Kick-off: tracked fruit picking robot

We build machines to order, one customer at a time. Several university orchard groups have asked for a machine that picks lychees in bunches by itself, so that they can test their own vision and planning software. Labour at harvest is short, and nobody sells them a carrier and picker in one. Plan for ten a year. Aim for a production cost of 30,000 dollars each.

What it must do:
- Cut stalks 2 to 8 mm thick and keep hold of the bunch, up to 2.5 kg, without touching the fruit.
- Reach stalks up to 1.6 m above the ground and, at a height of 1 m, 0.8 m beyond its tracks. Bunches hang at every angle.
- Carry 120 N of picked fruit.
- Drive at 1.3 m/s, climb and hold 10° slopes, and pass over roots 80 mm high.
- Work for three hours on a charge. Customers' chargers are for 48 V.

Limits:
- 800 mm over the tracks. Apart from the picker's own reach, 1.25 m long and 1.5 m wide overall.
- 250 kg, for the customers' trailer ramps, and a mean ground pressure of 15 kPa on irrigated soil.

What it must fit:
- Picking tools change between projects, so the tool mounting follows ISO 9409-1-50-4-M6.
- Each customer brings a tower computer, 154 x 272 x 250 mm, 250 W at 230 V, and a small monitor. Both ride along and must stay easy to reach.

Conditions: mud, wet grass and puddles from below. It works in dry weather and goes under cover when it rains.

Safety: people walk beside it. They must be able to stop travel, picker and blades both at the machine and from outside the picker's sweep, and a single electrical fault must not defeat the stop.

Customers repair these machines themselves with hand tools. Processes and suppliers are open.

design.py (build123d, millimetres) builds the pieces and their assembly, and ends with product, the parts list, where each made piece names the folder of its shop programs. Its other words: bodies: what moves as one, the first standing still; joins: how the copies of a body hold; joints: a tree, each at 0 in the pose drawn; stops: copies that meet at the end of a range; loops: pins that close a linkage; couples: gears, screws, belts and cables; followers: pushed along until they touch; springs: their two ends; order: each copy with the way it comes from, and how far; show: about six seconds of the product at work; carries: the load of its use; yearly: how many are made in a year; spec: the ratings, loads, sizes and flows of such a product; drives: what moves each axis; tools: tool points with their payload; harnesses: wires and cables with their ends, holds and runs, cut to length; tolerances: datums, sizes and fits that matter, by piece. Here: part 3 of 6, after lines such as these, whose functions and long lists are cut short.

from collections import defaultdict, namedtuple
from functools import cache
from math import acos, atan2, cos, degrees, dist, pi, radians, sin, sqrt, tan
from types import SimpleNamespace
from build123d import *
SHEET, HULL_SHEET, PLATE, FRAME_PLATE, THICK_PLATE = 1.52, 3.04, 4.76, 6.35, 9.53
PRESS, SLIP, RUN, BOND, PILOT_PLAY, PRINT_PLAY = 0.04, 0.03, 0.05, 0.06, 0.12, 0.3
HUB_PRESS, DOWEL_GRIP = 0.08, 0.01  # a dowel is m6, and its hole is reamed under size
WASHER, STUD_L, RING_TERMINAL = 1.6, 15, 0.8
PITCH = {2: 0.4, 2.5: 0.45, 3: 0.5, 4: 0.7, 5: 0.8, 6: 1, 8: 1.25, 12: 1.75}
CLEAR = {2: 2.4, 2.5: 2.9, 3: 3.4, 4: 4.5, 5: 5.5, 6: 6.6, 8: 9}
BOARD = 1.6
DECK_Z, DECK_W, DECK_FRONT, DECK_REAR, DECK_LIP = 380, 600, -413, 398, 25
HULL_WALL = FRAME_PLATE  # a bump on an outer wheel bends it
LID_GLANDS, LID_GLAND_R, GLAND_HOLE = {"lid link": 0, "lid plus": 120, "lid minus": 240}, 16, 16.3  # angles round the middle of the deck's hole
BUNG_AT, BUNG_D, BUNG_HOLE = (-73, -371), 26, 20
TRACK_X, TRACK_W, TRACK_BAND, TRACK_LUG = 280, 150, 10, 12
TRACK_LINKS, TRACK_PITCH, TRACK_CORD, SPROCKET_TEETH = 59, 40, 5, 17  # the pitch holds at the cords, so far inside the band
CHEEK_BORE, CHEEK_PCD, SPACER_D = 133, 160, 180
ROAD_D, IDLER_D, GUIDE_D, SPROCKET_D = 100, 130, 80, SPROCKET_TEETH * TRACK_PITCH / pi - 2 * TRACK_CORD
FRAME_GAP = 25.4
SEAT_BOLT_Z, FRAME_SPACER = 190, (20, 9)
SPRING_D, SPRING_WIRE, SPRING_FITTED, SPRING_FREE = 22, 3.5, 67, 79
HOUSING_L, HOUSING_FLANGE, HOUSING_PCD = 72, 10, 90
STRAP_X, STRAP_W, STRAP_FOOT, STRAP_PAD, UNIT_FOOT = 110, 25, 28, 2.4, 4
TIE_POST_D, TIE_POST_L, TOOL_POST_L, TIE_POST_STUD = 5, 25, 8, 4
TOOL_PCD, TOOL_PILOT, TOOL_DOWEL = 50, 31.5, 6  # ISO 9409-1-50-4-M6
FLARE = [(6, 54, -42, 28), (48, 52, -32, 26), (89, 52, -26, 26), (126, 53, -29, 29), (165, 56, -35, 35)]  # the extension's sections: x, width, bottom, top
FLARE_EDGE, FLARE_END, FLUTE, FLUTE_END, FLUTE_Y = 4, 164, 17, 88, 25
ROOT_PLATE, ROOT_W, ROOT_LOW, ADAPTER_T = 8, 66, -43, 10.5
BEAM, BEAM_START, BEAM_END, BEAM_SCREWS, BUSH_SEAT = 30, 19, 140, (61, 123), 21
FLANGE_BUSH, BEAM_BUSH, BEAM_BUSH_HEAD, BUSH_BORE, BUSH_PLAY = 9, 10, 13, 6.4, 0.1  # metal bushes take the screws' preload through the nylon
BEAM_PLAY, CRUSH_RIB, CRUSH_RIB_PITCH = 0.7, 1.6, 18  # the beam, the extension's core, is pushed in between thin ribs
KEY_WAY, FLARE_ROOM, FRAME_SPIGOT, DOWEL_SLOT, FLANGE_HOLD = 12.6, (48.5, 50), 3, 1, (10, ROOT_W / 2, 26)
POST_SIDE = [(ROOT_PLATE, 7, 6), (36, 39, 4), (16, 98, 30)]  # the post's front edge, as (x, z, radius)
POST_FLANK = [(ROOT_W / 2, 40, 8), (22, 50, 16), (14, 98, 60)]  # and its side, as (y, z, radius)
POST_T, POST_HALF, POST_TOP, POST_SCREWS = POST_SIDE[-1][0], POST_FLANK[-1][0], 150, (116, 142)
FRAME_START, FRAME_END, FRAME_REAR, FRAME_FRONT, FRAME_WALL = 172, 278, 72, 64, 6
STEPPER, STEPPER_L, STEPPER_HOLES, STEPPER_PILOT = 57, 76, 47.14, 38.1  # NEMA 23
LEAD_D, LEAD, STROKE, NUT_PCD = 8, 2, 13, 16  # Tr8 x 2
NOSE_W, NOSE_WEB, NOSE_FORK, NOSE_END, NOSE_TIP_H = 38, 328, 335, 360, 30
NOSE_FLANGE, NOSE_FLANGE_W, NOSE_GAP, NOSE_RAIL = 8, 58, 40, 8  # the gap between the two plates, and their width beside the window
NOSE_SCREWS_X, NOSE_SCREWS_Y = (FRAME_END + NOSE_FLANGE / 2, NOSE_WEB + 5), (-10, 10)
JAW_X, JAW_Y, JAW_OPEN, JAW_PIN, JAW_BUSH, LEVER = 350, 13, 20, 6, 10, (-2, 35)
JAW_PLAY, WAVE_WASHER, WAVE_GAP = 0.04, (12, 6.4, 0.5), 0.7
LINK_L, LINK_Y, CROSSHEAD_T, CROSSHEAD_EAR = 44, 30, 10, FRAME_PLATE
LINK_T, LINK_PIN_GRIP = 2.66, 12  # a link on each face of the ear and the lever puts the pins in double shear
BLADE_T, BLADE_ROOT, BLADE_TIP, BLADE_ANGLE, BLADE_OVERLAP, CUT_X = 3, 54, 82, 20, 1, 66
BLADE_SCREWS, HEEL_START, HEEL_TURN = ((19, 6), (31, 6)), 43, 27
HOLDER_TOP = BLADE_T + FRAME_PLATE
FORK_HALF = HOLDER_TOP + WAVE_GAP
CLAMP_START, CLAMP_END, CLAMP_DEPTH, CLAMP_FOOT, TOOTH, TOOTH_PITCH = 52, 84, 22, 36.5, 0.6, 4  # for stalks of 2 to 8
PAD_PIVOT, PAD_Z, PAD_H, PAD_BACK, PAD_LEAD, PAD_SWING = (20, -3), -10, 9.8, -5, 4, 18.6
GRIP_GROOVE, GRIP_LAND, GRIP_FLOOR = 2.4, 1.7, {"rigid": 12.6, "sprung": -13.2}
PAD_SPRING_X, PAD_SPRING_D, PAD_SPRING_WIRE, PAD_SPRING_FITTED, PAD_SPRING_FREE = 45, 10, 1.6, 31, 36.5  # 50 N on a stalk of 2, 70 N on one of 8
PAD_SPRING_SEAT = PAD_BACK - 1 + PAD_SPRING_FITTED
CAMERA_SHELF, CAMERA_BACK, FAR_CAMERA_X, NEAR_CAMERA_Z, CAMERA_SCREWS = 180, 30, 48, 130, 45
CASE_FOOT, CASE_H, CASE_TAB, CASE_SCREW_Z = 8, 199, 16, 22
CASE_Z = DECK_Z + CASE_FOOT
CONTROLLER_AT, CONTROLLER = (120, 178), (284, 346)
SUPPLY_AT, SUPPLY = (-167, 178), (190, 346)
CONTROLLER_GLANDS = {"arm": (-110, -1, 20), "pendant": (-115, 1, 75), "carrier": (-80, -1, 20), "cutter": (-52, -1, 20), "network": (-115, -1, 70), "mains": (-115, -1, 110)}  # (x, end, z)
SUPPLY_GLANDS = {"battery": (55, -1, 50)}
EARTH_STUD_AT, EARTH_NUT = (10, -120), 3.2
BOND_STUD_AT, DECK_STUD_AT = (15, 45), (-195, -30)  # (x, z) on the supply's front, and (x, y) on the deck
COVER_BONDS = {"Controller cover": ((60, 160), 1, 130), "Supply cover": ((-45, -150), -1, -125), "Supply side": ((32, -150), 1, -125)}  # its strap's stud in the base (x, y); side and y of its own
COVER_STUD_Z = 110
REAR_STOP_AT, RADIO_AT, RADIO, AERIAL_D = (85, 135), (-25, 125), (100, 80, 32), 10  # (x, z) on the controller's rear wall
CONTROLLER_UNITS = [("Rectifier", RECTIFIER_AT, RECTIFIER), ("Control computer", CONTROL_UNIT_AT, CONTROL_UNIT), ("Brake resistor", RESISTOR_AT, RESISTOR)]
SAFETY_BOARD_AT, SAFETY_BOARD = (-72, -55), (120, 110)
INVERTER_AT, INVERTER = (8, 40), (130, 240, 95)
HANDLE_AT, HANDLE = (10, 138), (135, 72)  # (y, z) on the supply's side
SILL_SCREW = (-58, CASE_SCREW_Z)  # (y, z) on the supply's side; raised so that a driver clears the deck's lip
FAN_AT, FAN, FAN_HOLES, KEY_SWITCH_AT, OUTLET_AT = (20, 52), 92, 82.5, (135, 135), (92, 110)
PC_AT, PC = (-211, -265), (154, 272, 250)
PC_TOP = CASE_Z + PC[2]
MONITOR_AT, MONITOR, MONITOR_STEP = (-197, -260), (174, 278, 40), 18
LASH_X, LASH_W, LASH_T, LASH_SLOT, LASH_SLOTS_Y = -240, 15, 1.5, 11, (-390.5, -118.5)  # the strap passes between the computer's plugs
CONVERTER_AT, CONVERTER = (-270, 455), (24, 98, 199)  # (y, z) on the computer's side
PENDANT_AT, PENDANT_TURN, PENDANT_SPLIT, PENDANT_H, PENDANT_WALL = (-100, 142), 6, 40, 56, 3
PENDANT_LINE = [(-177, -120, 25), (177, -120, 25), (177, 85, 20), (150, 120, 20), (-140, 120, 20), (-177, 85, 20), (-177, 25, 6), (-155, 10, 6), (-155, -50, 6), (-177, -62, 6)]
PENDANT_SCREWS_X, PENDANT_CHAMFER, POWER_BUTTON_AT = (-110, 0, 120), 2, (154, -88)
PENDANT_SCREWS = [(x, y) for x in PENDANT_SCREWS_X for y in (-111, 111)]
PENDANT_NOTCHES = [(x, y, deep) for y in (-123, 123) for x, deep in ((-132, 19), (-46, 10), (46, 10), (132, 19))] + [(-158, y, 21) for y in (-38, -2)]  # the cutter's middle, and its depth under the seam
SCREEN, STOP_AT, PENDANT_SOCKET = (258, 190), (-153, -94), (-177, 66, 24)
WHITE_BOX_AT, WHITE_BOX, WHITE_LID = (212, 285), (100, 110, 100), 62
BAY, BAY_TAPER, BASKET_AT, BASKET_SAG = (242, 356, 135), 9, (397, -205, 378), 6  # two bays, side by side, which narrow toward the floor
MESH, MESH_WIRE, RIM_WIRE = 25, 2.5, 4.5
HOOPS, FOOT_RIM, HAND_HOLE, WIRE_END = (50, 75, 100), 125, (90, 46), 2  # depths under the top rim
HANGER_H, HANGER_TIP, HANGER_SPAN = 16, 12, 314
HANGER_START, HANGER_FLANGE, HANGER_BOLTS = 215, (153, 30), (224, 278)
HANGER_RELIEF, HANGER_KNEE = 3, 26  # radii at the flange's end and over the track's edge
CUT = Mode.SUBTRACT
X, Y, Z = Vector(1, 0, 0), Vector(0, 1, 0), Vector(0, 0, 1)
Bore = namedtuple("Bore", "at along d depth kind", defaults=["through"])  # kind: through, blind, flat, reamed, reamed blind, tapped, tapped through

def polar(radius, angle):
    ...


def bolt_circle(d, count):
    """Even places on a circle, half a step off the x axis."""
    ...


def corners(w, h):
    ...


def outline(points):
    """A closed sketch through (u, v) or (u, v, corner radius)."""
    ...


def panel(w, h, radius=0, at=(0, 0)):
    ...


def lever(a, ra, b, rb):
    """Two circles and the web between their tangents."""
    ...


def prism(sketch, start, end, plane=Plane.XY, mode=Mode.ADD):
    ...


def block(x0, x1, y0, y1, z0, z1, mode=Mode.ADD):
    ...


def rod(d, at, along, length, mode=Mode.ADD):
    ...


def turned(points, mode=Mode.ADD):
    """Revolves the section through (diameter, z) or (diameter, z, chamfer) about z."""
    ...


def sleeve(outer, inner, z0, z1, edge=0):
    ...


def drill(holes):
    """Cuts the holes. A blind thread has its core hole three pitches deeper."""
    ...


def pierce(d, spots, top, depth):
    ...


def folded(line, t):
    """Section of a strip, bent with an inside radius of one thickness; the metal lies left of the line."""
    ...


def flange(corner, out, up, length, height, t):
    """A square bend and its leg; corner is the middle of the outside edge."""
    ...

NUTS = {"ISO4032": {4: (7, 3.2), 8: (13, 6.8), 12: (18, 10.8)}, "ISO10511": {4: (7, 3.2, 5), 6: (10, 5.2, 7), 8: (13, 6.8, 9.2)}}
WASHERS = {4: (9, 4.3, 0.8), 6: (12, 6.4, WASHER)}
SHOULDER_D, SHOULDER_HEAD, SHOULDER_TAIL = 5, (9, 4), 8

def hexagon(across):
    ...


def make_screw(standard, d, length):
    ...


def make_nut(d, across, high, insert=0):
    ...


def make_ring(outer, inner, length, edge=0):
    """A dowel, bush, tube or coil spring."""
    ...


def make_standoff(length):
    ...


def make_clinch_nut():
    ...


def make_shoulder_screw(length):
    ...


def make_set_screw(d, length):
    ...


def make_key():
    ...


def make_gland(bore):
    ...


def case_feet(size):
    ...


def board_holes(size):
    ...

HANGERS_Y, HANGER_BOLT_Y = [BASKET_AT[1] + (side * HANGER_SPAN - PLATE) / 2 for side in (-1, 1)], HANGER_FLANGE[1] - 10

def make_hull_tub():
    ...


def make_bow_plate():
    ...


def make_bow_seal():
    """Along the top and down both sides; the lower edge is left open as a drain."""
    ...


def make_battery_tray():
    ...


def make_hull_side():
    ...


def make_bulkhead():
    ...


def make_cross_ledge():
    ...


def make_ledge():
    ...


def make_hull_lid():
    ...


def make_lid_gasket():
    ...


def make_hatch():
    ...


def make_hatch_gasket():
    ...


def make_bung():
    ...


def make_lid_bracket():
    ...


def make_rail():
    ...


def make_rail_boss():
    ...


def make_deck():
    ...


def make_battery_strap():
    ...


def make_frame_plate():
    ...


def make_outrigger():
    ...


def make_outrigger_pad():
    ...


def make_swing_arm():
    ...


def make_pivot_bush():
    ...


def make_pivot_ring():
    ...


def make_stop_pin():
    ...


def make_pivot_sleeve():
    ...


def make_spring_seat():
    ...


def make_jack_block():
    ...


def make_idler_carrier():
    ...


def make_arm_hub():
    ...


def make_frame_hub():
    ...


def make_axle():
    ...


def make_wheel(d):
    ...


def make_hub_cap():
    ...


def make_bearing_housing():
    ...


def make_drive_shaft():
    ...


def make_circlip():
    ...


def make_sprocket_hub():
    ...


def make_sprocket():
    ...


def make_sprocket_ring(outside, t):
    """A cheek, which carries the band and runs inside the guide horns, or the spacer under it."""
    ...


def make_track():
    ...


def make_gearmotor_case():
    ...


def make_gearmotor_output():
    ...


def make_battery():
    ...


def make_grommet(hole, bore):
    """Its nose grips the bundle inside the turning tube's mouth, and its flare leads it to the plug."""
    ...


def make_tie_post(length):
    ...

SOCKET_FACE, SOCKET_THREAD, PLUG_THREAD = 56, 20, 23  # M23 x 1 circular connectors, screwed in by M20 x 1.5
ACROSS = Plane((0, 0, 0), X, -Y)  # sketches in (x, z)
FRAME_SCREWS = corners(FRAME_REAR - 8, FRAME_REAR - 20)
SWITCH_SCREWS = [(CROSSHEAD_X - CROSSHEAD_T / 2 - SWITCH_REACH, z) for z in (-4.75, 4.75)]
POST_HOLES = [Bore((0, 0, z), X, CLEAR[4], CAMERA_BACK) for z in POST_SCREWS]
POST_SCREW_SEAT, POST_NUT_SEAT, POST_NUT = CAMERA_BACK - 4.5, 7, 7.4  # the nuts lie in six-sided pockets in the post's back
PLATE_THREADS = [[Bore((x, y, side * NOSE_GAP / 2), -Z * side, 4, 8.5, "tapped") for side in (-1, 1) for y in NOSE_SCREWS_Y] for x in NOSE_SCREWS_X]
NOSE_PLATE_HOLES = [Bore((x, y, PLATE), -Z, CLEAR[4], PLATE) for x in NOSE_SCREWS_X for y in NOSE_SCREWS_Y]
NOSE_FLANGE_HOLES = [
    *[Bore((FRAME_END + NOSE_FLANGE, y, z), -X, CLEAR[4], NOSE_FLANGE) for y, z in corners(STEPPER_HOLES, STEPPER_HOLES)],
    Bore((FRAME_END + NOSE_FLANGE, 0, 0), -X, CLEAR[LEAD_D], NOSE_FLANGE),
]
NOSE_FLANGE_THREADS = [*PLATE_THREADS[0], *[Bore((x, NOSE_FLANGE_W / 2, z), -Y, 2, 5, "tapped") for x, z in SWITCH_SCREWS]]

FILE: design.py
NOSE_HOLES = [
    Bore((NOSE_WEB, 0, 0), X, LEAD_D + 0.5, NOSE_FORK - NOSE_WEB),
    *[Bore((JAW_X, y, NOSE_TIP_H / 2), -Z, JAW_PIN - DOWEL_GRIP, NOSE_TIP_H, "reamed") for y in (-JAW_Y, JAW_Y)],
    *PLATE_THREADS[1],
]
CROSSHEAD_HOLES = [
    Bore((CROSSHEAD_T / 2, 0, 0), -X, 10.3, CROSSHEAD_T),
    *[Bore((CROSSHEAD_T / 2, 0, z), -X, 3, CROSSHEAD_T, "tapped through") for z in (-NUT_PCD / 2, NUT_PCD / 2)],
    *[Bore((0, side * LINK_Y, side * BLADE_T), Z * side, SHOULDER_D, CROSSHEAD_EAR, "reamed") for side in (-1, 1)],
]
HOLDER_HOLES = [Bore((0, 0, FRAME_PLATE), -Z, JAW_BUSH, FRAME_PLATE, "reamed"), Bore((*LEVER, FRAME_PLATE), -Z, SHOULDER_D, FRAME_PLATE, "reamed")]
HOLDER_HOLES += [Bore((*spot, FRAME_PLATE), -Z, CLEAR[4], FRAME_PLATE) for spot in BLADE_SCREWS]
LINK_HOLES = [Bore((x, 0, LINK_T), -Z, SHOULDER_D, LINK_T, "reamed") for x in (0, LINK_L)]
BLADE_EDGE = -JAW_Y - BLADE_OVERLAP
BLADE_EYE = Bore((0, 0, BLADE_T), -Z, JAW_BUSH + 0.1, BLADE_T)
RIGID_CLAMP_HOLES = [Bore((x, -y, -HOLDER_TOP), -Z, 4, CLAMP_DEPTH - HOLDER_TOP, "tapped through") for x, y in BLADE_SCREWS]
PAD_MIDDLE = PAD_Z - 0.1 - PAD_H / 2
PAD_REST, FRAME_FACE_Y, FRAME_RELIEF = 24, 6, BLADE_T + 1
CLAMP_FRAME_HOLES = [
    *[Bore((*spot, 0), -Z, 4, depth, kind) for spot, depth, kind in zip(BLADE_SCREWS, (-PAD_Z, 7.5), ("tapped through", "tapped"))],
    Bore((*PAD_PIVOT, 0), -Z, 4, -PAD_Z, "tapped through"),
    Bore((PAD_SPRING_X, FRAME_FACE_Y, PAD_MIDDLE), Y, PAD_SPRING_D + 0.5, PAD_SPRING_SEAT - FRAME_FACE_Y, "blind"),
]
PAD_HOLES = [Bore((*PAD_PIVOT, PAD_MIDDLE + PAD_H / 2), -Z, SHOULDER_D, PAD_H, "reamed"), Bore((PAD_SPRING_X, PAD_BACK, PAD_MIDDLE), -Y, PAD_SPRING_D + 0.5, 1, "flat")]
GRIP_GROOVES = [PAD_MIDDLE + side * (GRIP_GROOVE + GRIP_LAND) / 2 for side in (-1, 1)]


def slotted_section(size, mouth, lip, room, depth, core):
    """Section of a square aluminium profile with a T-slot in each side."""
    half = size / 2
    side = [(half + 1, mouth / 2), (half - lip, mouth / 2), (half - lip, room / 2), (half - lip - 1.5, room / 2), (half - depth, mouth / 2 - 0.5)]
    slot, square = outline(side + [(u, -v) for u, v in side[::-1]]), panel(size, size, 1.5)
    with BuildSketch(mode=Mode.PRIVATE) as section:
        add(square)
        Circle(core / 2, mode=CUT)
        with PolarLocations(0, 4):
            add(slot, mode=CUT)
    return section.sketch


def make_beam():
    with BuildPart() as beam:
        prism(slotted_section(BEAM, 8.2, 2.2, 16.5, 9, 6.8), 0, BEAM_END - BEAM_START)  # profile 30 x 30, slot 8
    return beam.part


def make_slot_nut():
    with BuildPart() as nut:
        prism(outline([(-7.5, 0), (-7.5, -1.5), (-5, -4.5), (5, -4.5), (7.5, -1.5), (7.5, 0), (3.9, 0), (3.9, 1.5), (-3.9, 1.5), (-3.9, 0)]), -8, 8, Plane.YZ)
        Hole(3)
    return nut.part


def taper(x0, size0, x1, size1):
    loft([Plane.YZ.offset(x) * panel(*size, 3) for x, size in ((x0, size0), (x1, size1))])


def beam_socket():
    """The pocket for the beam, and in both sides a slot with a sunk seat for a screw's bush at each end."""
    prism(panel(BEAM + BEAM_PLAY, BEAM + BEAM_PLAY), BEAM_START, BEAM_END, Plane.YZ, CUT)
    for y, z in corners(CRUSH_RIB_PITCH, BEAM + CRUSH_RIB) + corners(BEAM + CRUSH_RIB, CRUSH_RIB_PITCH):
        rod(CRUSH_RIB + PRESS, (BEAM_START, y, z), X, BEAM_END - BEAM_START - 5)
    prism(panel(*FLARE_ROOM, 3), BEAM_END, FRAME_START + FRAME_SPIGOT, Plane.YZ, CUT)
    prism(lever((BEAM_SCREWS[0], 0), CLEAR[6] / 2, (BEAM_SCREWS[1], 0), CLEAR[6] / 2), -ROOT_W, ROOT_W, ACROSS, CUT)
    for d, start in ((BEAM_BUSH + BUSH_PLAY, 0), (BEAM_BUSH_HEAD + 1, BUSH_SEAT)):
        drill([Bore(X * x + out * start, out, d, ROOT_W) for x in BEAM_SCREWS for out in (Y, -Y)])


def make_beam_bush():
    """It stands on the beam, and its head lies on the nylon."""
    wall = BUSH_SEAT - BEAM / 2
    with BuildPart() as bush:
        turned([(BUSH_BORE, 0), (BEAM_BUSH, 0, 0.2), (BEAM_BUSH, wall), (BEAM_BUSH_HEAD, wall), (BEAM_BUSH_HEAD, wall + WASHER, 0.4), (BUSH_BORE, wall + WASHER)])
    return bush.part


def flange_and_post():
    """The plate on the arm's flange, which swells into a shoulder and runs up into the cameras' post."""
    flank = [(ROOT_W / 2, ROOT_LOW, 8), *POST_FLANK, (POST_HALF, POST_TOP)]
    with BuildPart() as post:
        prism(outline([(0, ROOT_LOW - 1), (ROOT_PLATE, ROOT_LOW - 1), *POST_SIDE, (POST_T, POST_TOP + 1), (0, POST_TOP + 1)]), -ROOT_W, ROOT_W, ACROSS)
        prism(outline(flank + [(-p[0], *p[1:]) for p in flank[::-1]]), -1, FLUTE_END, Plane.YZ, Mode.INTERSECT)
    return post.part


def make_wrist_adapter():
    """Flange, camera post and flared extension in one. The flange's screws are driven from the front, down ways in its four corners."""
    post = flange_and_post()
    with BuildPart() as adapter:
        loft([Plane.YZ.offset(x) * panel(wide, top - low, FLARE_EDGE, (0, (top + low) / 2)) for x, wide, low, top in FLARE])
        for side in (-1, 1):  # the shallow flute that leads to the slot
            block(0, FLUTE_END, side * FLUTE_Y, side * ROOT_W, -FLUTE / 2, FLUTE / 2, CUT)
        add(post)
        prism(panel(FRAME_REAR, FRAME_REAR, 3), FLARE_END, FRAME_START, Plane.YZ)
        taper(FRAME_START, (STEPPER + PRINT_PLAY,) * 2, FRAME_START + FRAME_SPIGOT, (STEPPER - 1,) * 2)
        rod(TOOL_PILOT - 0.2, (0, 0, 0), -X, 4)
        chamfer(adapter.faces().sort_by(Axis.X)[0].edges(), 0.6)
        beam_socket()
        ends = [(0, (side * DOWEL_SLOT - TOOL_PCD) / 2) for side in (-1, 1)]  # the spigot centres it, so the dowel only clocks it, in a slot
        prism(lever(ends[0], TOOL_DOWEL / 2 + 0.1, ends[1], TOOL_DOWEL / 2 + 0.1), 0, 6, Plane.YZ, CUT)
        for d, start in ((FLANGE_BUSH + BUSH_PLAY, 0), (KEY_WAY, ADAPTER_T)):
            drill([Bore((start, y, z), X, d, BEAM_END) for y, z in bolt_circle(TOOL_PCD, 4)])
        for z in POST_SCREWS:
            prism(Pos(0, z) * hexagon(POST_NUT), 0, POST_NUT_SEAT, Plane.YZ, CUT)
        drill([*POST_HOLES, *[Bore((FLARE_END, y, z), X, CLEAR[3], FRAME_START - FLARE_END) for y, z in FRAME_SCREWS]])
    return adapter.part


def make_motor_frame():
    with BuildPart() as frame:
        taper(FRAME_START, (FRAME_REAR, FRAME_REAR), FRAME_END, (FRAME_FRONT, FRAME_FRONT))
        prism(panel(STEPPER + 0.6, STEPPER + 0.6, 2), FRAME_START, FRAME_END - FRAME_WALL, Plane.YZ, CUT)
        rod(STEPPER_PILOT + PRINT_PLAY, (FRAME_END, 0, 0), -X, FRAME_WALL, CUT)
        block(FRAME_START, FRAME_START + 16, -6, 6, -FRAME_REAR, 0, CUT)  # the motor's lead leaves here
        drill([Bore((FRAME_END, y, z), -X, CLEAR[4], FRAME_WALL) for y, z in corners(STEPPER_HOLES, STEPPER_HOLES)])
        drill([Bore((FRAME_START, y, z), X, 2.3, 13) for y, z in FRAME_SCREWS])
    return frame.part


def make_stepper():
    with BuildPart() as motor:
        prism(panel(STEPPER, STEPPER, 5), -STEPPER_L, 0)
        rod(STEPPER_PILOT, (0, 0, 0), Z, 1.6)
        rod(LEAD_D + 0.1, (0, 0, 1.6), -Z, STEPPER_L - 4, CUT)
        pierce(4, corners(STEPPER_HOLES, STEPPER_HOLES), 0, 8)
    return motor.part


LEAD_SCREW_L = NOSE_FORK - 2 - (FRAME_END - FRAME_WALL)


def make_lead_screw():
    with BuildPart() as screw:
        sleeve(LEAD_D, 0, 6 - STEPPER_L, LEAD_SCREW_L, 0.8)
    return screw.part


def make_lead_nut():
    with BuildPart() as nut:
        turned([(LEAD_D, -CROSSHEAD_T - 3.5), (10.2, -CROSSHEAD_T - 3.5), (10.2, 0), (22, 0), (22, 3.5), (LEAD_D, 3.5)])
        pierce(CLEAR[3], [(0, -NUT_PCD / 2), (0, NUT_PCD / 2)], 3.5, 3.5)
    return nut.part


def make_nose_flange():
    """The two plates lie in the notches at its top and bottom."""
    half, notch, floor = NOSE_FLANGE_W / 2, NOSE_W / 2 + 0.2, NOSE_GAP / 2
    top = [(half, half, 2), (notch, half, 1), (notch, floor, 2), (-notch, floor, 2), (-notch, half, 1), (-half, half, 2)]
    with BuildPart() as plate:
        prism(outline(top + [(-y, -z, r) for y, z, r in top]), FRAME_END, FRAME_END + NOSE_FLANGE, Plane.YZ)
        drill([*NOSE_FLANGE_HOLES, *NOSE_FLANGE_THREADS])
    return plate.part


def make_nose_plate():
    """One lies above the lead screw and one below; the crosshead slides between their rails."""
    start, end, wide = FRAME_END + 0.2, NOSE_SCREWS_X[1] + 5, NOSE_W - 4
    rear, front = NOSE_SCREWS_X
    with BuildPart() as plate:
        prism(panel(end - start, wide, 2, ((start + end) / 2, 0)), 0, PLATE)
        prism(panel(front - rear - 14, wide - 2 * NOSE_RAIL, 4, ((rear + front) / 2, 0)), 0, PLATE, mode=CUT)
        drill(NOSE_PLATE_HOLES)
    return plate.part


def nose_side():
    seat, tip = NOSE_SCREWS_X[1] + 5, NOSE_TIP_H / 2
    side = [(NOSE_WEB, NOSE_GAP / 2, 0.5), (seat, NOSE_GAP / 2, 1), (seat + 4, tip, 4), (NOSE_END, tip, 2), (NOSE_END, FORK_HALF, 0.5), (NOSE_FORK, FORK_HALF, 3.5)]
    return outline(side + [(x, -z, r) for x, z, r in side[::-1]])


def make_nose():
    """The fork that bears the jaws' pivots, at the front of the two plates."""
    with BuildPart() as nose:
        prism(nose_side(), -NOSE_W / 2, NOSE_W / 2, ACROSS)
        drill(NOSE_HOLES)
    return nose.part


def make_crosshead():
    """One ear stands above the blades' plane and one below it, each level with its blade holder."""
    guide, tip, ear = NOSE_GAP / 2 - 2 * RUN, LINK_Y + 5, BLADE_T + CROSSHEAD_EAR
    side = [(17, -guide, 1), (17, BLADE_T, 3.5), (tip, BLADE_T, 1), (tip, ear, 1), (17, ear, 3.5), (17, guide, 1)]
    with BuildPart() as head:
        prism(outline(side + [(-y, -z, r) for y, z, r in side]), -CROSSHEAD_T / 2, CROSSHEAD_T / 2, Plane.YZ)
        drill(CROSSHEAD_HOLES)
    return head.part


def make_jaw_link():
    with BuildPart() as link:
        prism(lever((0, 0), 5.5, (LINK_L, 0), 5.5), 0, LINK_T)
        drill(LINK_HOLES)
    return link.part


def make_blade_holder():
    with BuildPart() as holder:
        prism(lever((0, 0), 10, BLADE_SCREWS[1], 6), 0, FRAME_PLATE)
        prism(lever((0, 0), 9, LEVER, 6), 0, FRAME_PLATE)
        drill(HOLDER_HOLES)
    return holder.part


def make_jaw_bush():
    return make_ring(JAW_BUSH + SLIP, JAW_PIN + JAW_PLAY, HOLDER_TOP + FORK_HALF - 0.1, 0.3)


def make_blade():
    """Its eye and its heel lie on the other blade however far the jaws are open; the heels keep the stalk on the edges."""
    heel = [(x, y - JAW_Y, 2) for x, y in (polar(reach, -HEEL_TURN) for reach in (HEEL_START, BLADE_ROOT))]
    eye = [(-11, 12, 9), (-11, -19, 8), (8, -19, 6), (18, -12, 6), (HEEL_START, -12, 3)]
    land = BLADE_T / tan(radians(BLADE_ANGLE))
    with BuildPart() as blade:
        prism(outline([(BLADE_ROOT, BLADE_EDGE), (BLADE_TIP, BLADE_EDGE), (BLADE_TIP, -8, 2), (56, 12, 30), *eye, *heel]), 0, BLADE_T)
        prism(outline([(BLADE_EDGE, 0), (BLADE_EDGE + land, BLADE_T), (BLADE_EDGE, BLADE_T)]), BLADE_ROOT, BLADE_TIP, Plane.YZ, CUT)
        pierce(CLEAR[4], BLADE_SCREWS, BLADE_T, BLADE_T)
        drill([BLADE_EYE])
    return blade.part


def serrations(crest, way):
    """Teeth along the stalk, from the root of the jaw to its tip. Those of the two clamps mesh."""
    steps = enumerate(range(CLAMP_START, CLAMP_END + 1, TOOTH_PITCH // 2))
    return [(x, crest + way * TOOTH, 2) if k % 2 == (way < 0) else (x, crest, 0.3) for k, x in steps]


def grip_grooves(floor):
    """The lands between them bite across the stalk."""
    for z in GRIP_GROOVES:
        block(CLAMP_START - 10, CLAMP_END + 2, floor, 2 * floor, z - GRIP_GROOVE / 2, z + GRIP_GROOVE / 2, CUT)


def make_rigid_clamp():
    with BuildPart() as clamp:
        prism(outline([(14, -12, 2), (14, 4, 3), (44, 8, 6), *serrations(-BLADE_EDGE, -1), (CLAMP_END, 5, 2), (42, -12, 10)]), -CLAMP_DEPTH, -HOLDER_TOP)
        grip_grooves(GRIP_FLOOR["rigid"])
        drill(RIGID_CLAMP_HOLES)
    return clamp.part


def clamp_frame_blank():
    back, front = PAD_SPRING_SEAT + 5, PAD_SPRING_X + 8
    body = [(front, FRAME_FACE_Y), (front, back, 4), (PAD_SPRING_X - 8, back, 4), (32, 15, 4)]
    with BuildPart() as blank:
        prism(outline([(PAD_REST, FRAME_FACE_Y), *body, (PAD_REST, 15)]), -CLAMP_DEPTH, PAD_Z)
        prism(outline([(14, -9, 5), (27, -9, 5), (42, FRAME_FACE_Y, 4), *body, (14, 15, 3)]), PAD_Z, 0)
    return blank.part


def make_clamp_frame():
    blank = clamp_frame_blank()
    with BuildPart() as frame:
        add(blank)
        block(CLAMP_FOOT, CLAMP_END, -JAW_Y, 2 * PAD_SPRING_SEAT, -FRAME_RELIEF, 0, CUT)  # the other blade's heel passes here
        drill(CLAMP_FRAME_HOLES)
    return frame.part


def pressure_plate_blank():
    """At rest its face leans ahead of the blade's edge, and its short arm lies on the frame."""
    pivot, shut = Vector(PAD_PIVOT), serrations(BLADE_OVERLAP - JAW_Y - TOOTH, 1)[1:-1]
    face = [(*tuple(pivot + (Vector(x, y) - pivot).rotate(Axis.Z, -PAD_LEAD))[:2], r) for x, y, r in shut]
    arm = [(31, PAD_BACK, 4), (PAD_REST, 2, 2), (PAD_REST, 11, 1), (19, 11, 2), (14, -2, 6), (14, -9, 5)]
    with BuildPart() as blank:
        prism(outline([*arm, (44, -11.5, 6), *face, (CLAMP_END, -15, 1), (CLAMP_END, -10, 2), (60, PAD_BACK, 10)]), PAD_MIDDLE - PAD_H / 2, PAD_MIDDLE + PAD_H / 2)
    return blank.part


def make_pressure_plate():
    blank = pressure_plate_blank()
    with BuildPart() as pad:
        add(blank)
        grip_grooves(GRIP_FLOOR["sprung"])
        drill(PAD_HOLES)
    return pad.part


PLUNGER_AT = (3, -6.5, 3.2)


def make_limit_switch():
    with BuildPart() as switch:
        block(-3, 7, -10, 10, 0, 6.4)
        rod(3.1, PLUNGER_AT, X, 4, CUT)
        pierce(CLEAR[2], [(0, z) for _, z in SWITCH_SCREWS], 6.4, 6.4)
    return switch.part


def make_camera_holder():
    """Its channel lies on the post's face, and its cap on the post's top."""
    low, cap = 104, 166
    cheek = outline([(11, low, 2), (42, low, 2), (46, 157), (58, 157, 2), (60, CAMERA_SHELF), (21, CAMERA_SHELF), (21, cap), (0, cap, 2), (0, POST_TOP, 2), (11, POST_TOP)])
    channel = POST_HALF + PRINT_PLAY / 2
    with BuildPart() as holder:
        block(CAMERA_BACK - 5, CAMERA_BACK, -62, 62, low, CAMERA_SHELF)
        block(21, 59, -62, 62, CAMERA_SHELF - 5, CAMERA_SHELF)
        prism(outline([(11, low), (CAMERA_BACK, low), (CAMERA_BACK, cap), (0, cap, 2), (0, POST_TOP), (11, POST_TOP)]), -POST_HALF - 3, POST_HALF + 3, ACROSS)
        for y in (-62, 58):
            prism(cheek, y, y + 4, ACROSS)
        block(0, POST_T, -channel, channel, low, POST_TOP, CUT)
        drill([*POST_HOLES, *[Bore((POST_SCREW_SEAT, 0, z), X, 8, CAMERA_BACK - POST_SCREW_SEAT) for z in POST_SCREWS]])
        for y in (-CAMERA_SCREWS / 2, CAMERA_SCREWS / 2):
            drill([Bore((FAR_CAMERA_X, y, CAMERA_SHELF), -Z, CLEAR[3], 5), Bore((CAMERA_BACK, y, NEAR_CAMERA_Z), -X, CLEAR[3], 5)])
    return holder.part


def make_far_camera():
    with BuildPart() as camera:
        prism(panel(124, 26, 11, (0, 13)), -15, 16, Plane.YZ)
        for y in (-31.5, 31.5):
            rod(16, (16, y, 13), -X, 1.5, CUT)
        pierce(3, [(0, -CAMERA_SCREWS / 2), (0, CAMERA_SCREWS / 2)], 6, 6)
    return camera.part


def make_near_camera():
    with BuildPart() as camera:
        prism(panel(114, 44, 8), 0, 20, Plane.YZ)
        for y, d in ((-42, 14), (0, 8), (42, 14)):
            rod(d, (20, y, 0), -X, 1.5, CUT)
        drill([Bore((0, y, 0), X, 3, 6) for y in (-CAMERA_SCREWS / 2, CAMERA_SCREWS / 2)])
    return camera.part


# ---------------------------------------------------------------- Equipment on the deck


def case_screws(size):
    """(y, z) of the screws in each side of a case."""
    return [(y, CASE_H / 2 + z) for y, z in corners(size[1] - 20, CASE_H - 2 * CASE_SCREW_Z)] + [SILL_SCREW] * (size == SUPPLY)


def unit_screws(size):
    return corners(size[0] - 40, size[1] - 40)


def cover_bonds(case):
    return {cover: bond for cover, bond in COVER_BONDS.items() if cover.startswith(case)}


def cover_stud(cover, size):
    """The hole for the stud of a cover's earth strap."""
    _, side, y = COVER_BONDS[cover]
    return Bore((side * size[0] / 2, y, COVER_STUD_Z), -X * side, 4, SHEET)


def make_case_base(name, size, glands, units, board=None):
    half, wall = size[0] / 2 - SHEET, size[0] - 8 * SHEET
    with BuildPart() as base:
        prism(panel(wall, size[1] - 6 * SHEET), 0, SHEET)
        for end in (-1, 1):
            flange((0, end * size[1] / 2, 0), Y * end, Z, wall, CASE_H - SHEET, SHEET)
            for side in (-1, 1):
                flange((side * half, end * size[1] / 2, CASE_H / 2), X * side, -Y * end, CASE_H - 20, CASE_TAB, SHEET)
        if size == SUPPLY:
            for side in (-1, 1):
                flange((side * half, SILL_SCREW[0], 0), X * side, Z, 2 * CASE_TAB, SILL_SCREW[1] + 6, SHEET)
            rod(4, (BOND_STUD_AT[0], -size[1] / 2, BOND_STUD_AT[1]), Y, SHEET, CUT)
        else:
            holes = [(REAR_STOP_AT, 16.3), (RADIO_AT, AERIAL_D + 1), *[((RADIO_AT[0] + x, RADIO_AT[1] + z), CLEAR[4]) for x, z in unit_screws(RADIO)]]
            drill([Bore((x, size[1] / 2, z), -Y, d, SHEET) for (x, z), d in holes])
        drill([Bore((-half, y, z), X, 2.7, 2 * half) for y, z in case_screws(size)])
        drill([Bore((x, end * size[1] / 2, z), -Y * end, GLAND_HOLE, SHEET) for x, end, z in glands.values()])
        pierce(CLEAR[5], case_feet(size), SHEET, SHEET)
        pierce(4, [EARTH_STUD_AT, *[bond[0] for bond in cover_bonds(name).values()]], SHEET, SHEET)
        pierce(CLEAR[4], [(at[0] + x, at[1] + y) for at, unit in units for x, y in unit_screws(unit)], SHEET, SHEET)
        if board:
            pierce(4.2, [(board[0][0] + x, board[0][1] + y) for x, y in board_holes(board[1])], SHEET, SHEET)
    return base.part


def make_controller_base():
    return make_case_base("Controller", CONTROLLER, CONTROLLER_GLANDS, [unit[1:] for unit in CONTROLLER_UNITS], (SAFETY_BOARD_AT, SAFETY_BOARD))


def make_supply_base():
    return make_case_base("Supply", SUPPLY, SUPPLY_GLANDS, [(INVERTER_AT, INVERTER)])


def case_cover(size, line):
    prism(folded(line, SHEET), -size[1] / 2, size[1] / 2, ACROSS)
    drill([Bore((-size[0] / 2, y, z), X, 4, size[0]) for y, z in case_screws(size)])


def vents():
    with BuildSketch(mode=Mode.PRIVATE) as slots:
        with Locations((0, CASE_H / 2)), GridLocations(14, 0, 14, 1):
            SlotOverall(70, 5, rotation=90)
    return slots.sketch


def make_controller_cover():
    half = CONTROLLER[0] / 2
    with BuildPart() as cover:
        case_cover(CONTROLLER, [(half, 0), (half, CASE_H), (-half, CASE_H), (-half, 0)])
        prism(vents(), -half, half, Plane.YZ, CUT)
        drill([cover_stud("Controller cover", CONTROLLER)])
    return cover.part


def make_supply_side():
    high = CASE_H - SHEET
    with BuildPart() as side:
        prism(panel(SUPPLY[1], high, 1, (0, high / 2)), 0, SHEET)
        prism(vents(), 0, SHEET, mode=CUT)
        pierce(4, [*case_screws(SUPPLY), cover_stud("Supply side", SUPPLY).at[1:]], SHEET, SHEET)
    return side.part


def make_supply_cover():
    side = -SUPPLY[0] / 2
    with BuildPart() as cover:
        case_cover(SUPPLY, [(-side, CASE_H), (side, CASE_H), (side, 0)])
        prism(panel(HANDLE[0] - 34, HANDLE[1] - 24, 3, HANDLE_AT), side, side + SHEET, Plane.YZ, CUT)
        holes = [(FAN_AT, FAN - 8), (KEY_SWITCH_AT, 22.5), (OUTLET_AT, GLAND_HOLE), *[((FAN_AT[0] + y, FAN_AT[1] + z), CLEAR[4]) for y, z in corners(FAN_HOLES, FAN_HOLES)]]
        holes += [((HANDLE_AT[0] + y, HANDLE_AT[1] + z), 2.7) for y, z in HANDLE_SCREWS]
        drill([*[Bore((side, *spot), X, d, SHEET) for spot, d in holes], cover_stud("Supply cover", SUPPLY)])
    return cover.part


HANDLE_SCREWS = corners(HANDLE[0] - 16, HANDLE[1] - 16)


def make_plain_board(size):
    with BuildPart() as board:
        prism(panel(*size, 3), 0, BOARD)
        pierce(3.2, board_holes(size), BOARD, BOARD)
    return board.part


def make_flush_handle():
    w, h = HANDLE
    with BuildPart() as handle:
        prism(panel(w, h, 4), 0, 2)
        prism(panel(w - 35, h - 25, 3), -16, 0)
        prism(panel(w - 39, h - 29, 2), -14, 2, mode=CUT)
        block(18 - w / 2, w / 2 - 18, -12, -4, -4, 1)
        pierce(4, HANDLE_SCREWS, 2, 2)
    return handle.part


def make_fan():
    with BuildPart() as fan:
        prism(panel(FAN, FAN, 5), -25, 0)
        Hole(FAN / 2 - 3)
        rod(34, (0, 0, -2), -Z, 23)
        with Locations((0, 0, -23.5)), PolarLocations(30, 4, 45):
            Box(30, 4, 3)
        with Locations((0, 0, -11)), PolarLocations(28, 7):
            Box(25, 18, 1.2, rotation=(40, 0, 0))
        pierce(2.8, corners(FAN_HOLES, FAN_HOLES), 0, 25)
    return fan.part


def make_fan_guard():
    with BuildPart() as guard:
        with BuildSketch() as openings:
            for radius in (42, 33, 24, 15):
                Circle(radius)
                Circle(radius - 6, mode=CUT)
            with PolarLocations(0, 4, angular_range=180):
                Rectangle(FAN, 3, mode=CUT)
        prism(panel(FAN + 4, FAN + 4, 6), 0, 4)
        prism(openings.sketch, 0, 4, mode=CUT)
        pierce(4, corners(FAN_HOLES, FAN_HOLES), 4, 4)
    return guard.part


def make_key_switch():
    with BuildPart() as switch:
        turned([(0, -32), (22, -32), (22, 0), (38, 0), (38, 10, 3), (0, 10)])
        prism(outline([(-4, 10), (4, 10), (4, 16), (11, 20, 3), (11, 34, 5), (-11, 34, 5), (-11, 20, 3), (-4, 16)]), -1, 1, ACROSS)
    return switch.part


def make_cased_unit(size):
    """Inverter, rectifier or control computer, screwed on from below"""
    w, d, h = size
    with BuildPart() as unit:
        prism(panel(w, d, 3), 0, h)
        with Locations((0, 0, h)), GridLocations(10, 0, int(w / 10) - 2, 1):
            Box(5, d - 30, 8, mode=CUT)
        pierce(4, unit_screws(size), 8, 8)
    return unit.part


def make_radio_stop():
    """Screwed to the inside of a wall, with its aerial through it."""
    with BuildPart() as radio:
        prism(panel(*RADIO[:2], 4), 0, RADIO[2])
        sleeve(AERIAL_D, 0, -45, 1, 1)
        pierce(4, unit_screws(RADIO), 8, 8)
    return radio.part


PC_PORTS = {"keyboard": (-58, 205), "spare": (-58, 178), "network": (-58, 152), "video": (-52, 62), "mains": (0, 88), "usb": (0, 44)}  # (x, z) on the rear panel


def make_computer():
    w, d, h = PC
    rear = Plane((0, -d / 2, 0), X, -Y)
    with BuildPart() as pc:
        prism(panel(w, d), 0, h)
        fillet(pc.edges().filter_by(Axis.Y), 4)
        for spot in corners(w - 40, d - 60):
            rod(20, (*spot, 0), -Z, CASE_FOOT)
        prism(panel(w - 12, h - 14, 2, (0, h / 2)), -2, 0, rear, CUT)
        prism(panel(45, 180, 1, (-46, 142)), -4, 0, rear, CUT)
        for side in (-1, 1):  # the side covers' seams and screws
            block(side * w / 2, side * (w / 2 - 0.6), -d / 2, d / 2, h - 8, h - 7, CUT)
            block(side * w / 2, side * (w / 2 - 0.6), 5 - d / 2, 6 - d / 2, 0, h - 7, CUT)
            drill([Bore((side * w / 2, y, h - 20), -X * side, 6, 1) for y in (26 - d / 2, d / 2 - 60)])
        with BuildSketch(rear):
            with Locations((22, 172)), GridLocations(8, 8, 10, 14):
                Rectangle(5.5, 5.5)
            with Locations((66, 172)), GridLocations(0, 38, 1, 3):
                Rectangle(2.5, 26)
            with Locations((-56, 108)), GridLocations(12, 14, 2, 3):
                Circle(3.5)
            with Locations(*[(x + shift, z) for x, z in list(PC_PORTS.values())[:3] for shift in (0, 20)]):
                Rectangle(14, 16)
            with Locations(PC_PORTS["video"], (44, 88)):
                Rectangle(22, 13)
            with Locations(PC_PORTS["mains"]):
                RectangleRounded(32, 24, 3)
            with Locations((22, 34)), GridLocations(0, 20, 1, 2):
                Rectangle(86, 12)
        extrude(amount=-6, mode=CUT)
    return pc.part


def make_monitor():
    w, d, h = MONITOR
    screws = (MONITOR_STEP + h) / 2
    with BuildPart() as monitor:
        prism(panel(w - 50, d - 16, 3), 0, MONITOR_STEP)
        prism(panel(w, d, 3), MONITOR_STEP, h)
        prism(panel(w - 36, d - 44), h - 3, h, mode=CUT)
        with Locations((8, 8 - d / 2, MONITOR_STEP / 2)), GridLocations(7, 0, 13, 1):  # vents
            Box(3, 6, 9, mode=CUT)
        drill([Bore((x, y, screws), -Y * y, 6, 1) for x, y in corners(96, d)] + [Bore((x, y, screws), -X * x, 6, 1) for x, y in corners(w, 136)])
    return monitor.part


def make_slab(w, d, h, radius=0):
    """A glass, a display or a mains adapter."""
    with BuildPart() as slab:
        prism(panel(w, d), 0, h)
        if radius:
            fillet(slab.edges(), radius)
    return slab.part


def make_converter():
    t, w, h = CONVERTER
    with BuildPart() as supply:
        block(-t, 0, -w / 2, w / 2, 0, h)
        fillet(supply.edges().filter_by(Axis.Y), 2)
        with BuildSketch(Plane.YZ.offset(-t)):
            with Locations((8, h / 2)), HexLocations(5.2, 7, 16):
                Circle(3)
        extrude(amount=2, mode=CUT)
    return supply.part


def make_tape():
    """Cloth tape from the deck's lip up the computer's side, over the 24 V supply."""
    side, lip = PC_AT[0] - PC[0] / 2, -DECK_W / 2
    face, top = side - CONVERTER[0], CONVERTER_AT[1] + CONVERTER[2]
    with BuildPart() as tape:
        prism(folded([(lip, DECK_Z + 6), (lip, DECK_Z + DECK_LIP), (face, CONVERTER_AT[1]), (face, top), (side - 2, top)], 0.5), -16, 16, ACROSS)
    return tape.part


def make_computer_strap():
    """Webbing over monitor and computer and through the deck's two slots; its ends meet in a cam buckle."""
    top, low, buckle = PC_TOP + MONITOR[2], DECK_Z - PLATE, CASE_Z + 60
    rear, front = PC_AT[1] - PC[1] / 2, MONITOR_AT[1] + MONITOR[1] / 2 + LASH_T
    line = [(front, buckle - 8), (front, low), (LASH_SLOTS_Y[0] + 4.5, low), (rear, CASE_Z - 2), (rear, top), (front, top), (front, buckle + 8)]
    with BuildPart() as strap:
        prism(folded(line, LASH_T), -LASH_W / 2, LASH_W / 2, Plane.YZ)
        block(-10, 10, front - 1, front + 8, buckle - 14, buckle + 14)
    return strap.part


def make_mouse():
    with BuildPart() as mouse:
        for z, shift, long, wide in ((0, 0, 52, 28), (10, 0, 55, 31), (22, -3, 48, 27), (32, -8, 28, 17), (35, -10, 10, 6)):
            with BuildSketch(Plane((shift, 0, z))):
                Ellipse(long, wide)
        loft()
        block(12, 56, -0.5, 0.5, 18, 36, CUT)
        rod(18, (28, -3, 21), Y, 6)
    return mouse.part


def make_white_box():
    w, d, h = WHITE_BOX
    with BuildPart() as box:
        prism(panel(w, d, 6), 0, h)
        prism(panel(w - 16, d - 16, 4), h, h + 8)
        prism(panel(w - 30, d - 30, 4), 15, h + 8, mode=CUT)
        for side in (-1, 1):
            block(-20, 20, side * d / 2, side * (d / 2 - 3), 0, h - 25, CUT)
    return box.part


def make_white_lid():
    w, d, _ = WHITE_BOX
    with BuildPart() as lid:
        prism(panel(w, d, 6), 0, WHITE_LID)
        fillet(lid.edges().group_by(Axis.Z)[-1], 3)
        prism(panel(w - 16, d - 16, 4), 0, WHITE_LID - 15, mode=CUT)
        for side in (-1, 1):
            block(side * w / 2, side * (w / 2 - 4), 10 - d / 2, d / 2 - 10, 12, WHITE_LID - 10, CUT)
    return lid.part


PENDANT_BACK_HOLES = [Bore((*spot, PENDANT_SPLIT), -Z, 4, 8) for spot in PENDANT_SCREWS]
PENDANT_WELLS = [Bore((*spot, 0), Z, 8, PENDANT_SPLIT - 8, "flat") for spot in PENDANT_SCREWS]
PENDANT_PILOTS = [Bore((*spot, PENDANT_SPLIT), Z, 2.8, 10, "blind") for spot in PENDANT_SCREWS]

BUTTON_HOLES = [Bore((*spot, PENDANT_H), -Z, 16.5, PENDANT_WALL + 1, "flat") for spot in (STOP_AT, POWER_BUTTON_AT)]
PENDANT_SOCKET_HOLE = Bore(PENDANT_SOCKET, X, SOCKET_THREAD + 0.5, PENDANT_WALL)


def pendant_room():
    """The hollow of both shells, which steps round each screw."""
    edge = PENDANT_LINE[3][1] - PENDANT_WALL
    bosses = [p for x in PENDANT_SCREWS_X for p in ((x - 17, edge, 7), (x - 7, edge - 14, 4), (x + 7, edge - 14, 4), (x + 17, edge, 7))]
    left = [(-139, edge, 17), (-174, 84, 17), (-174, 27, 7), (-152, 12, 9), (-152, -52, 9), (-174, -64, 7), (-174, -edge, 22)]
    return outline([*[(x, -y, r) for x, y, r in bosses], (174, -edge, 22), (174, 84, 17), (148.5, edge, 10), *bosses[::-1], *left])


def pendant_notch(x, y):
    return panel(10, 10, 3, (x, y))


def make_pendant_back():
    with BuildPart() as back:
        prism(outline(PENDANT_LINE), 0, PENDANT_SPLIT)
        prism(pendant_room(), PENDANT_WALL + 1, PENDANT_SPLIT, mode=CUT)
        for x, y, deep in PENDANT_NOTCHES:
            prism(pendant_notch(x, y), PENDANT_SPLIT - deep, PENDANT_SPLIT, mode=CUT)
        drill([*PENDANT_BACK_HOLES, *PENDANT_WELLS, PENDANT_SOCKET_HOLE])
    return back.part


def make_pendant_bezel():
    with BuildPart() as bezel:
        prism(outline(PENDANT_LINE), PENDANT_SPLIT, PENDANT_H)
        chamfer(bezel.faces().sort_by(Axis.Z)[-1].edges(), PENDANT_CHAMFER)
        prism(pendant_room(), PENDANT_SPLIT, PENDANT_H - PENDANT_WALL, mode=CUT)
        prism(panel(*SCREEN, 3.5), PENDANT_SPLIT, PENDANT_H, mode=CUT)
        drill(BUTTON_HOLES + PENDANT_PILOTS)
    return bezel.part


def make_stop_collar():
    with BuildPart() as collar:
        turned([(0, -32), (16, -32), (16, 0), (42, 0), (42, 3, 1), (24, 5), (24, 10), (0, 10)])
    return collar.part


def make_stop_mushroom():
    with BuildPart() as knob:
        revolve(Plane.XZ * outline([(0, 10), (16, 10, 1), (16, 24, 6), (0, 26)]), Axis.Z)
    return knob.part


def make_power_button():
    with BuildPart() as button:
        turned([(0, -24), (16, -24), (16, 0), (19, 0), (18, 2), (13, 2), (13, 3, 0.5), (0, 3)])
    return button.part


# ---------------------------------------------------------------- Basket

WIRE_BEND, HOOP_BEND = 7, 10


def make_bent_wire(d, points, radius):
    with BuildPart() as wire:
        with BuildLine() as path:
            FilletPolyline(*points, radius=radius)
        with BuildSketch(Plane(points[0], z_dir=Vector(points[1]) - Vector(points[0]))):
            Circle(d / 2)
        sweep(path=path.line)
    return wire.part


def stirrup_line(span, depth, top=WIRE_END, narrowing=0):
    """Down one wall, across the floor and up the other."""
    upper, lower = span / 2 + narrowing * top / BAY[2], span / 2 - narrowing * depth / BAY[2]
    return [(-upper, 0, top), (-lower, 0, -depth), (lower, 0, -depth), (upper, 0, top)]


def hoop_corner(d, depth):
    return (BAY[0] + MESH_WIRE + d) / 2 - BAY_TAPER * depth / BAY[2], (BAY[1] + MESH_WIRE + d) / 2


def hoop_line(d, depth):
    """Round the outside of the stirrups; the ends meet in the middle of the far side."""
    x, y = hoop_corner(d, depth)
    return [(x, 10.2, 0), (x, y, 0), (-x, y, 0), (-x, -y, 0), (x, -y, 0), (x, 9.8, 0)]


def half_hoop_line():
    """Round one side, from hand hole to hand hole; the ends turn down and are welded along the handles' legs."""
    (x, y), leg, low = hoop_corner(MESH_WIRE, MESH), HAND_HOLE[0] / 2, MESH + WIRE_BEND - HAND_HOLE[1]
    return [(leg, y, low), (leg, y, 0), (x, y, 0), (x, -y, 0), (leg, -y, 0), (leg, -y, low)]


HOOP_DEPTHS = {"Basket rim": 0, **dict(zip(("Upper hoop", "Middle hoop", "Lower hoop"), HOOPS)), "Foot rim": FOOT_RIM}
BASKET_WIRES = {  # diameter, line and bend radius
    "Long stirrup": (MESH_WIRE, stirrup_line(BAY[1], BAY[2]), WIRE_BEND),
    "Low stirrup": (MESH_WIRE, stirrup_line(BAY[1], BAY[2], -HAND_HOLE[1] - RIM_WIRE / 2), WIRE_BEND),
    "Short stirrup": (MESH_WIRE, stirrup_line(BAY[0], BAY[2] - MESH_WIRE, narrowing=BAY_TAPER), WIRE_BEND),
    "Half hoop": (MESH_WIRE, half_hoop_line(), HOOP_BEND),
    "Basket handle": (RIM_WIRE, stirrup_line(*HAND_HOLE), WIRE_BEND),
    **{name: (d, hoop_line(d, depth), HOOP_BEND) for name, depth in HOOP_DEPTHS.items() for d in [MESH_WIRE if depth in HOOPS else RIM_WIRE]},
}
BAY_PITCH = 2 * hoop_corner(RIM_WIRE, 0)[0] + RIM_WIRE - PRESS
BAY_LINK_Y = hoop_corner(RIM_WIRE, FOOT_RIM)[1] + RIM_WIRE - PRESS
BASKET_PLACE = Pos(BASKET_AT) * Rot(0, BASKET_SAG, 0) * Pos(BAY[0] / 2, 0, 0)
HANGER_THREADS = [Bore((x, HANGER_BOLT_Y, DECK_Z - PLATE), -Z, 6, PLATE, "tapped through") for x in HANGER_BOLTS]


def make_basket_hanger():
    """Its flange is bolted under the deck and stiffens it over the track; its upright is welded across both rims."""
    top, (length, wide) = DECK_Z - PLATE, HANGER_FLANGE
    off_rims = lambda u, depth: tuple(point(BASKET_PLACE, PRESS - u - hoop_corner(2 * RIM_WIRE, depth)[0], 0, -depth))[::2]
    neck, head, foot = top - 2 * PLATE - 1, -5, FOOT_RIM + 6
    heel = off_rims(HANGER_H, BASKET_AT[2] - neck + HANGER_H / 2)[0]
    upright = [(*off_rims(*spot), 2) for spot in ((HANGER_TIP, head), (0, head), (0, foot), (HANGER_TIP, foot))]
    bend, end = top - 2 * PLATE, HANGER_START + length
    relief = [(x, bend - HANGER_RELIEF - 0.2, HANGER_RELIEF) for x in (end, heel)]
    with BuildPart() as hanger:
        prism(outline([(HANGER_START, bend), (end, bend), *relief, *upright, (heel, neck - HANGER_H, HANGER_KNEE), (HANGER_START, neck - HANGER_H, 3)]), -PLATE, 0, ACROSS)
        flange((HANGER_START + length / 2, 0, top), Z, Y, length, wide, PLATE)
        drill(HANGER_THREADS)
    return hanger.part


# ---------------------------------------------------------------- The pieces

PIECES, MAKERS = {}, {}
STEEL, C45, ALU, CAST, BRONZE = "mild steel S235", "steel C45", "aluminium 6061-T6", "aluminium A356", "phosphor bronze"
ORANGE, HULL_BLUE, DECK_GREY, BLACK = "#f39412 paint", "#9db2c4 paint", "#c4c0b8 paint", "#26252b paint"
ZINC, BARE, BLACK_ALU, BLACK_PLASTIC = "zinc steel", "aluminium", "#202025 paint", "#222127 plastic"


def made(name, material, finish, maker, *sizes, **more):
    PIECES[name] = {"folder": name.lower().replace(" ", "_"), "material": material, "finish": finish, **more}
    MAKERS[name] = (maker, sizes)


def bought(name, sold_as, material, finish, grams, maker, *sizes, **more):
    PIECES[name] = {"bought": sold_as, "material": material, "finish": finish, "grams": grams, **more}
    MAKERS[name] = (maker, sizes)
    return name


def standard(name, sold_as, maker, *sizes):
    PIECES[name] = {"bought": sold_as}
    MAKERS[name] = (maker, sizes)
    return name


def thread(d, start, end, male=False, pitch=None):
    return {"male": male, "d": d, "pitch": pitch or PITCH[d], "from": list(Vector(start)), "to": list(Vector(end))}


def tapped(holes):
    return [thread(h.d, h.at, Vector(h.at) + h.along * h.depth) for h in holes if h.kind.startswith("tapped")]


def threads_at(d, spots, z0, z1):
    return [thread(d, (*spot, z0), (*spot, z1)) for spot in spots]


def screw(kind, d, length):
    code = {"Cap": "ISO4762", "Button": "ISO7380", "Countersunk": "ISO10642", "Hexagon": "ISO4017", "Tapping": "TAPPING"}[kind]
    size = f"{'' if kind == 'Tapping' else 'M'}{d}x{length}"
    return standard(f"{kind} screw {size}", f"{code} {size}", make_screw, code, d, length)


def nut(d, locking=False):
    code = "ISO10511" if locking else "ISO4032"
    return standard(f"{'Lock nut' if locking else 'Nut'} M{d}", f"{code} M{d}", make_nut, d, *NUTS[code][d])


def washer(d):
    return standard(f"Washer M{d}", f"ISO7089 M{d}", make_ring, *WASHERS[d])


def clinch_stud(d):
    return standard(f"Clinch stud M{d}", f"STUD M{d}x{STUD_L}", make_ring, d, 0, STUD_L)


def clinch_nut():
    return standard("Clinch nut M6", "CLINCH M6", make_clinch_nut)


def dowel(d, length):
    return standard(f"Dowel pin {d}x{length}", f"ISO2338 {d}x{length}", make_ring, d, 0, length, 0.5)


def standoff(length):
    threads = [thread(3, (0, 0, 0), (0, 0, -5), True), thread(3, (0, 0, length), (0, 0, length - 6))]
    return bought(f"Standoff M3x{length}", f"hexagon standoff M3 x {length}, male and female", "brass", "brass", 0.2 * length, make_standoff, length, threads=threads)


def shoulder_screw(length):
    threads = [thread(4, (0, 0, 0), (0, 0, -SHOULDER_TAIL), True)]
    return bought(f"Shoulder screw {SHOULDER_D}x{length}", f"shoulder screw {SHOULDER_D} x {length}, M4, 12.9", "alloy steel", "bright steel", 3, make_shoulder_screw, length, threads=threads)


def set_screw(d, length):
    return standard(f"Set screw M{d}x{length}", f"ISO4026 M{d}x{length}", make_set_screw, d, length)


def panel_nut(d, pitch):
    return bought(f"Panel nut M{d}x{pitch}", f"panel nut M{d} x {pitch}", "brass", "nickel", d / 5, make_nut, d, d + 4, 3, threads=[thread(d, (0, 0, 0), (0, 0, 3), pitch=pitch)])


def grommet(hole, bore):
    return bought(f"Grommet {hole}x{bore}", f"silicone strain-relief grommet for a hole of {hole} in {BOARD}, bore {bore}", "silicone rubber", "black rubber", 0.5, make_grommet, hole, bore)


def tie_post(length):
    threads = [thread(3, (0, 0, 0), (0, 0, -TIE_POST_STUD), True)]
    return bought(f"Tie post {length}", f"nylon cable tie post {TIE_POST_D} x {length}, stud M3", "PA6", "white plastic", length / 40, make_tie_post, length, threads=threads)


def gland(cable):
    threads = [thread(16, (0, 0, 0), (0, 0, -8), True, 1.5)]
    return bought(f"Cable gland {cable}", f"cable gland M16 x 1.5 for cable {cable} mm", "PA6", BLACK_PLASTIC, 8, make_gland, cable, threads=threads)


made("Hull tub", STEEL, HULL_BLUE, make_hull_tub)
made("Hull side", STEEL, HULL_BLUE, make_hull_side)
made("Bulkhead", STEEL, HULL_BLUE, make_bulkhead)
made("Ledge", STEEL, HULL_BLUE, make_ledge)
made("Cross ledge", STEEL, HULL_BLUE, make_cross_ledge)
made("Bow plate", STEEL, HULL_BLUE, make_bow_plate)
made("Battery tray", "aluminium 5052-H32", BARE, make_battery_tray)
made("Hatch", "aluminium 5052-H32", HULL_BLUE, make_hatch)
made("Hatch gasket", "rubber EPDM", "black rubber", make_hatch_gasket)
made("Hull lid", STEEL, HULL_BLUE, make_hull_lid)
made("Lid gasket", "rubber EPDM", "black rubber", make_lid_gasket)
made("Lid bracket", STEEL, HULL_BLUE, make_lid_bracket)
made("Rail", STEEL, HULL_BLUE, make_rail)
made("Rail boss", STEEL, HULL_BLUE, make_rail_boss)
made("Deck", STEEL, DECK_GREY, make_deck)
made("Battery strap", "galvanised steel DX51D", ZINC, make_battery_strap)
made("Frame plate", ALU, BARE, make_frame_plate)
made("Outrigger", STEEL, HULL_BLUE, make_outrigger)
made("Outrigger pad", STEEL, HULL_BLUE, make_outrigger_pad)
made("Frame spacer", ALU, BARE, make_ring, *FRAME_SPACER, FRAME_GAP, 0.4)
made("Swing arm", STEEL, ZINC, make_swing_arm)
made("Pivot bush", BRONZE, "bronze", make_pivot_bush)
made("Pivot ring", BRONZE, "bronze", make_pivot_ring)
made("Pivot sleeve", "stainless steel 303", "stainless steel", make_pivot_sleeve)
made("Stop pin", C45, ZINC, make_stop_pin)
made("Spring seat", ALU, BARE, make_spring_seat)
made("Road spring", "spring steel", "blackened steel", make_ring, SPRING_D, SPRING_D - 2 * SPRING_WIRE, SPRING_FITTED)
made("Jack block", ALU, BARE, make_jack_block)
made("Idler carrier", ALU, BARE, make_idler_carrier)
made("Arm hub", ALU, BARE, make_arm_hub)
made("Frame hub", ALU, BARE, make_frame_hub)
made("Axle", C45, ZINC, make_axle)
made("Road wheel", ALU, BARE, make_wheel, ROAD_D)
made("Idler wheel", ALU, BARE, make_wheel, IDLER_D)
made("Guide wheel", ALU, BARE, make_wheel, GUIDE_D)
made("Hub cap", ALU, BARE, make_hub_cap)
made("Bearing housing", ALU, BARE, make_bearing_housing)
made("Drive shaft", C45, ZINC, make_drive_shaft)
made("Sprocket hub", C45, ZINC, make_sprocket_hub)
made("Sprocket", "wear steel 450 HB", BLACK, make_sprocket)
made("Sprocket cheek", ALU, BARE, make_sprocket_ring, SPROCKET_D, THICK_PLATE)
made("Sprocket spacer", ALU, BARE, make_sprocket_ring, SPACER_D, FRAME_PLATE)
bought("Track", f"rubber track {TRACK_W} x {TRACK_PITCH} x {TRACK_LINKS}, steel cord", "rubber NR", "#4a4548 rubber", 7500, make_track)
bought("Shaft circlip", "shaft circlip DIN 471 25 x 1.2, groove 23.9 x 1.3", "spring steel", "blackened steel", 1.8, make_circlip, flexible=True)
GEARMOTOR = "brushless servo gearmotor 48 V 750 W with brake and encoder, right-angle gearbox 20 to 1, hollow shaft 25"
bought("Gearmotor", GEARMOTOR, "aluminium", BLACK, 7600, make_gearmotor_case, threads=threads_at(8, bolt_circle(HOUSING_PCD, 4), -HULL_WALL, -HULL_WALL - 18))
bought("Gearmotor output", GEARMOTOR, "alloy steel", "bright steel", 580, make_gearmotor_output)
bought("Key", "parallel key DIN 6885 A 8 x 7 x 32", "steel", "bright steel", 13, make_key)
bought("Battery", "LiFePO4 battery 48 V 40 Ah with protection board and thermistor", "ABS", "#2b4f8c plastic", 19000, make_battery)
bought("Strap pad", "self-adhesive EPDM strip 25 x 3", "rubber EPDM", "black rubber", 14, make_slab, STRAP_W, 200, STRAP_PAD)  # drawn as the strap squeezes it
bought("Bow seal", "self-adhesive closed-cell EPDM foam strip 10 x 3", "foam", "black rubber", 4, make_bow_seal)  # drawn as the bow plate squeezes it
bought("Bung", f"blind rubber grommet for a hole of {BUNG_HOLE}", "rubber EPDM", "black rubber", 4, make_bung)
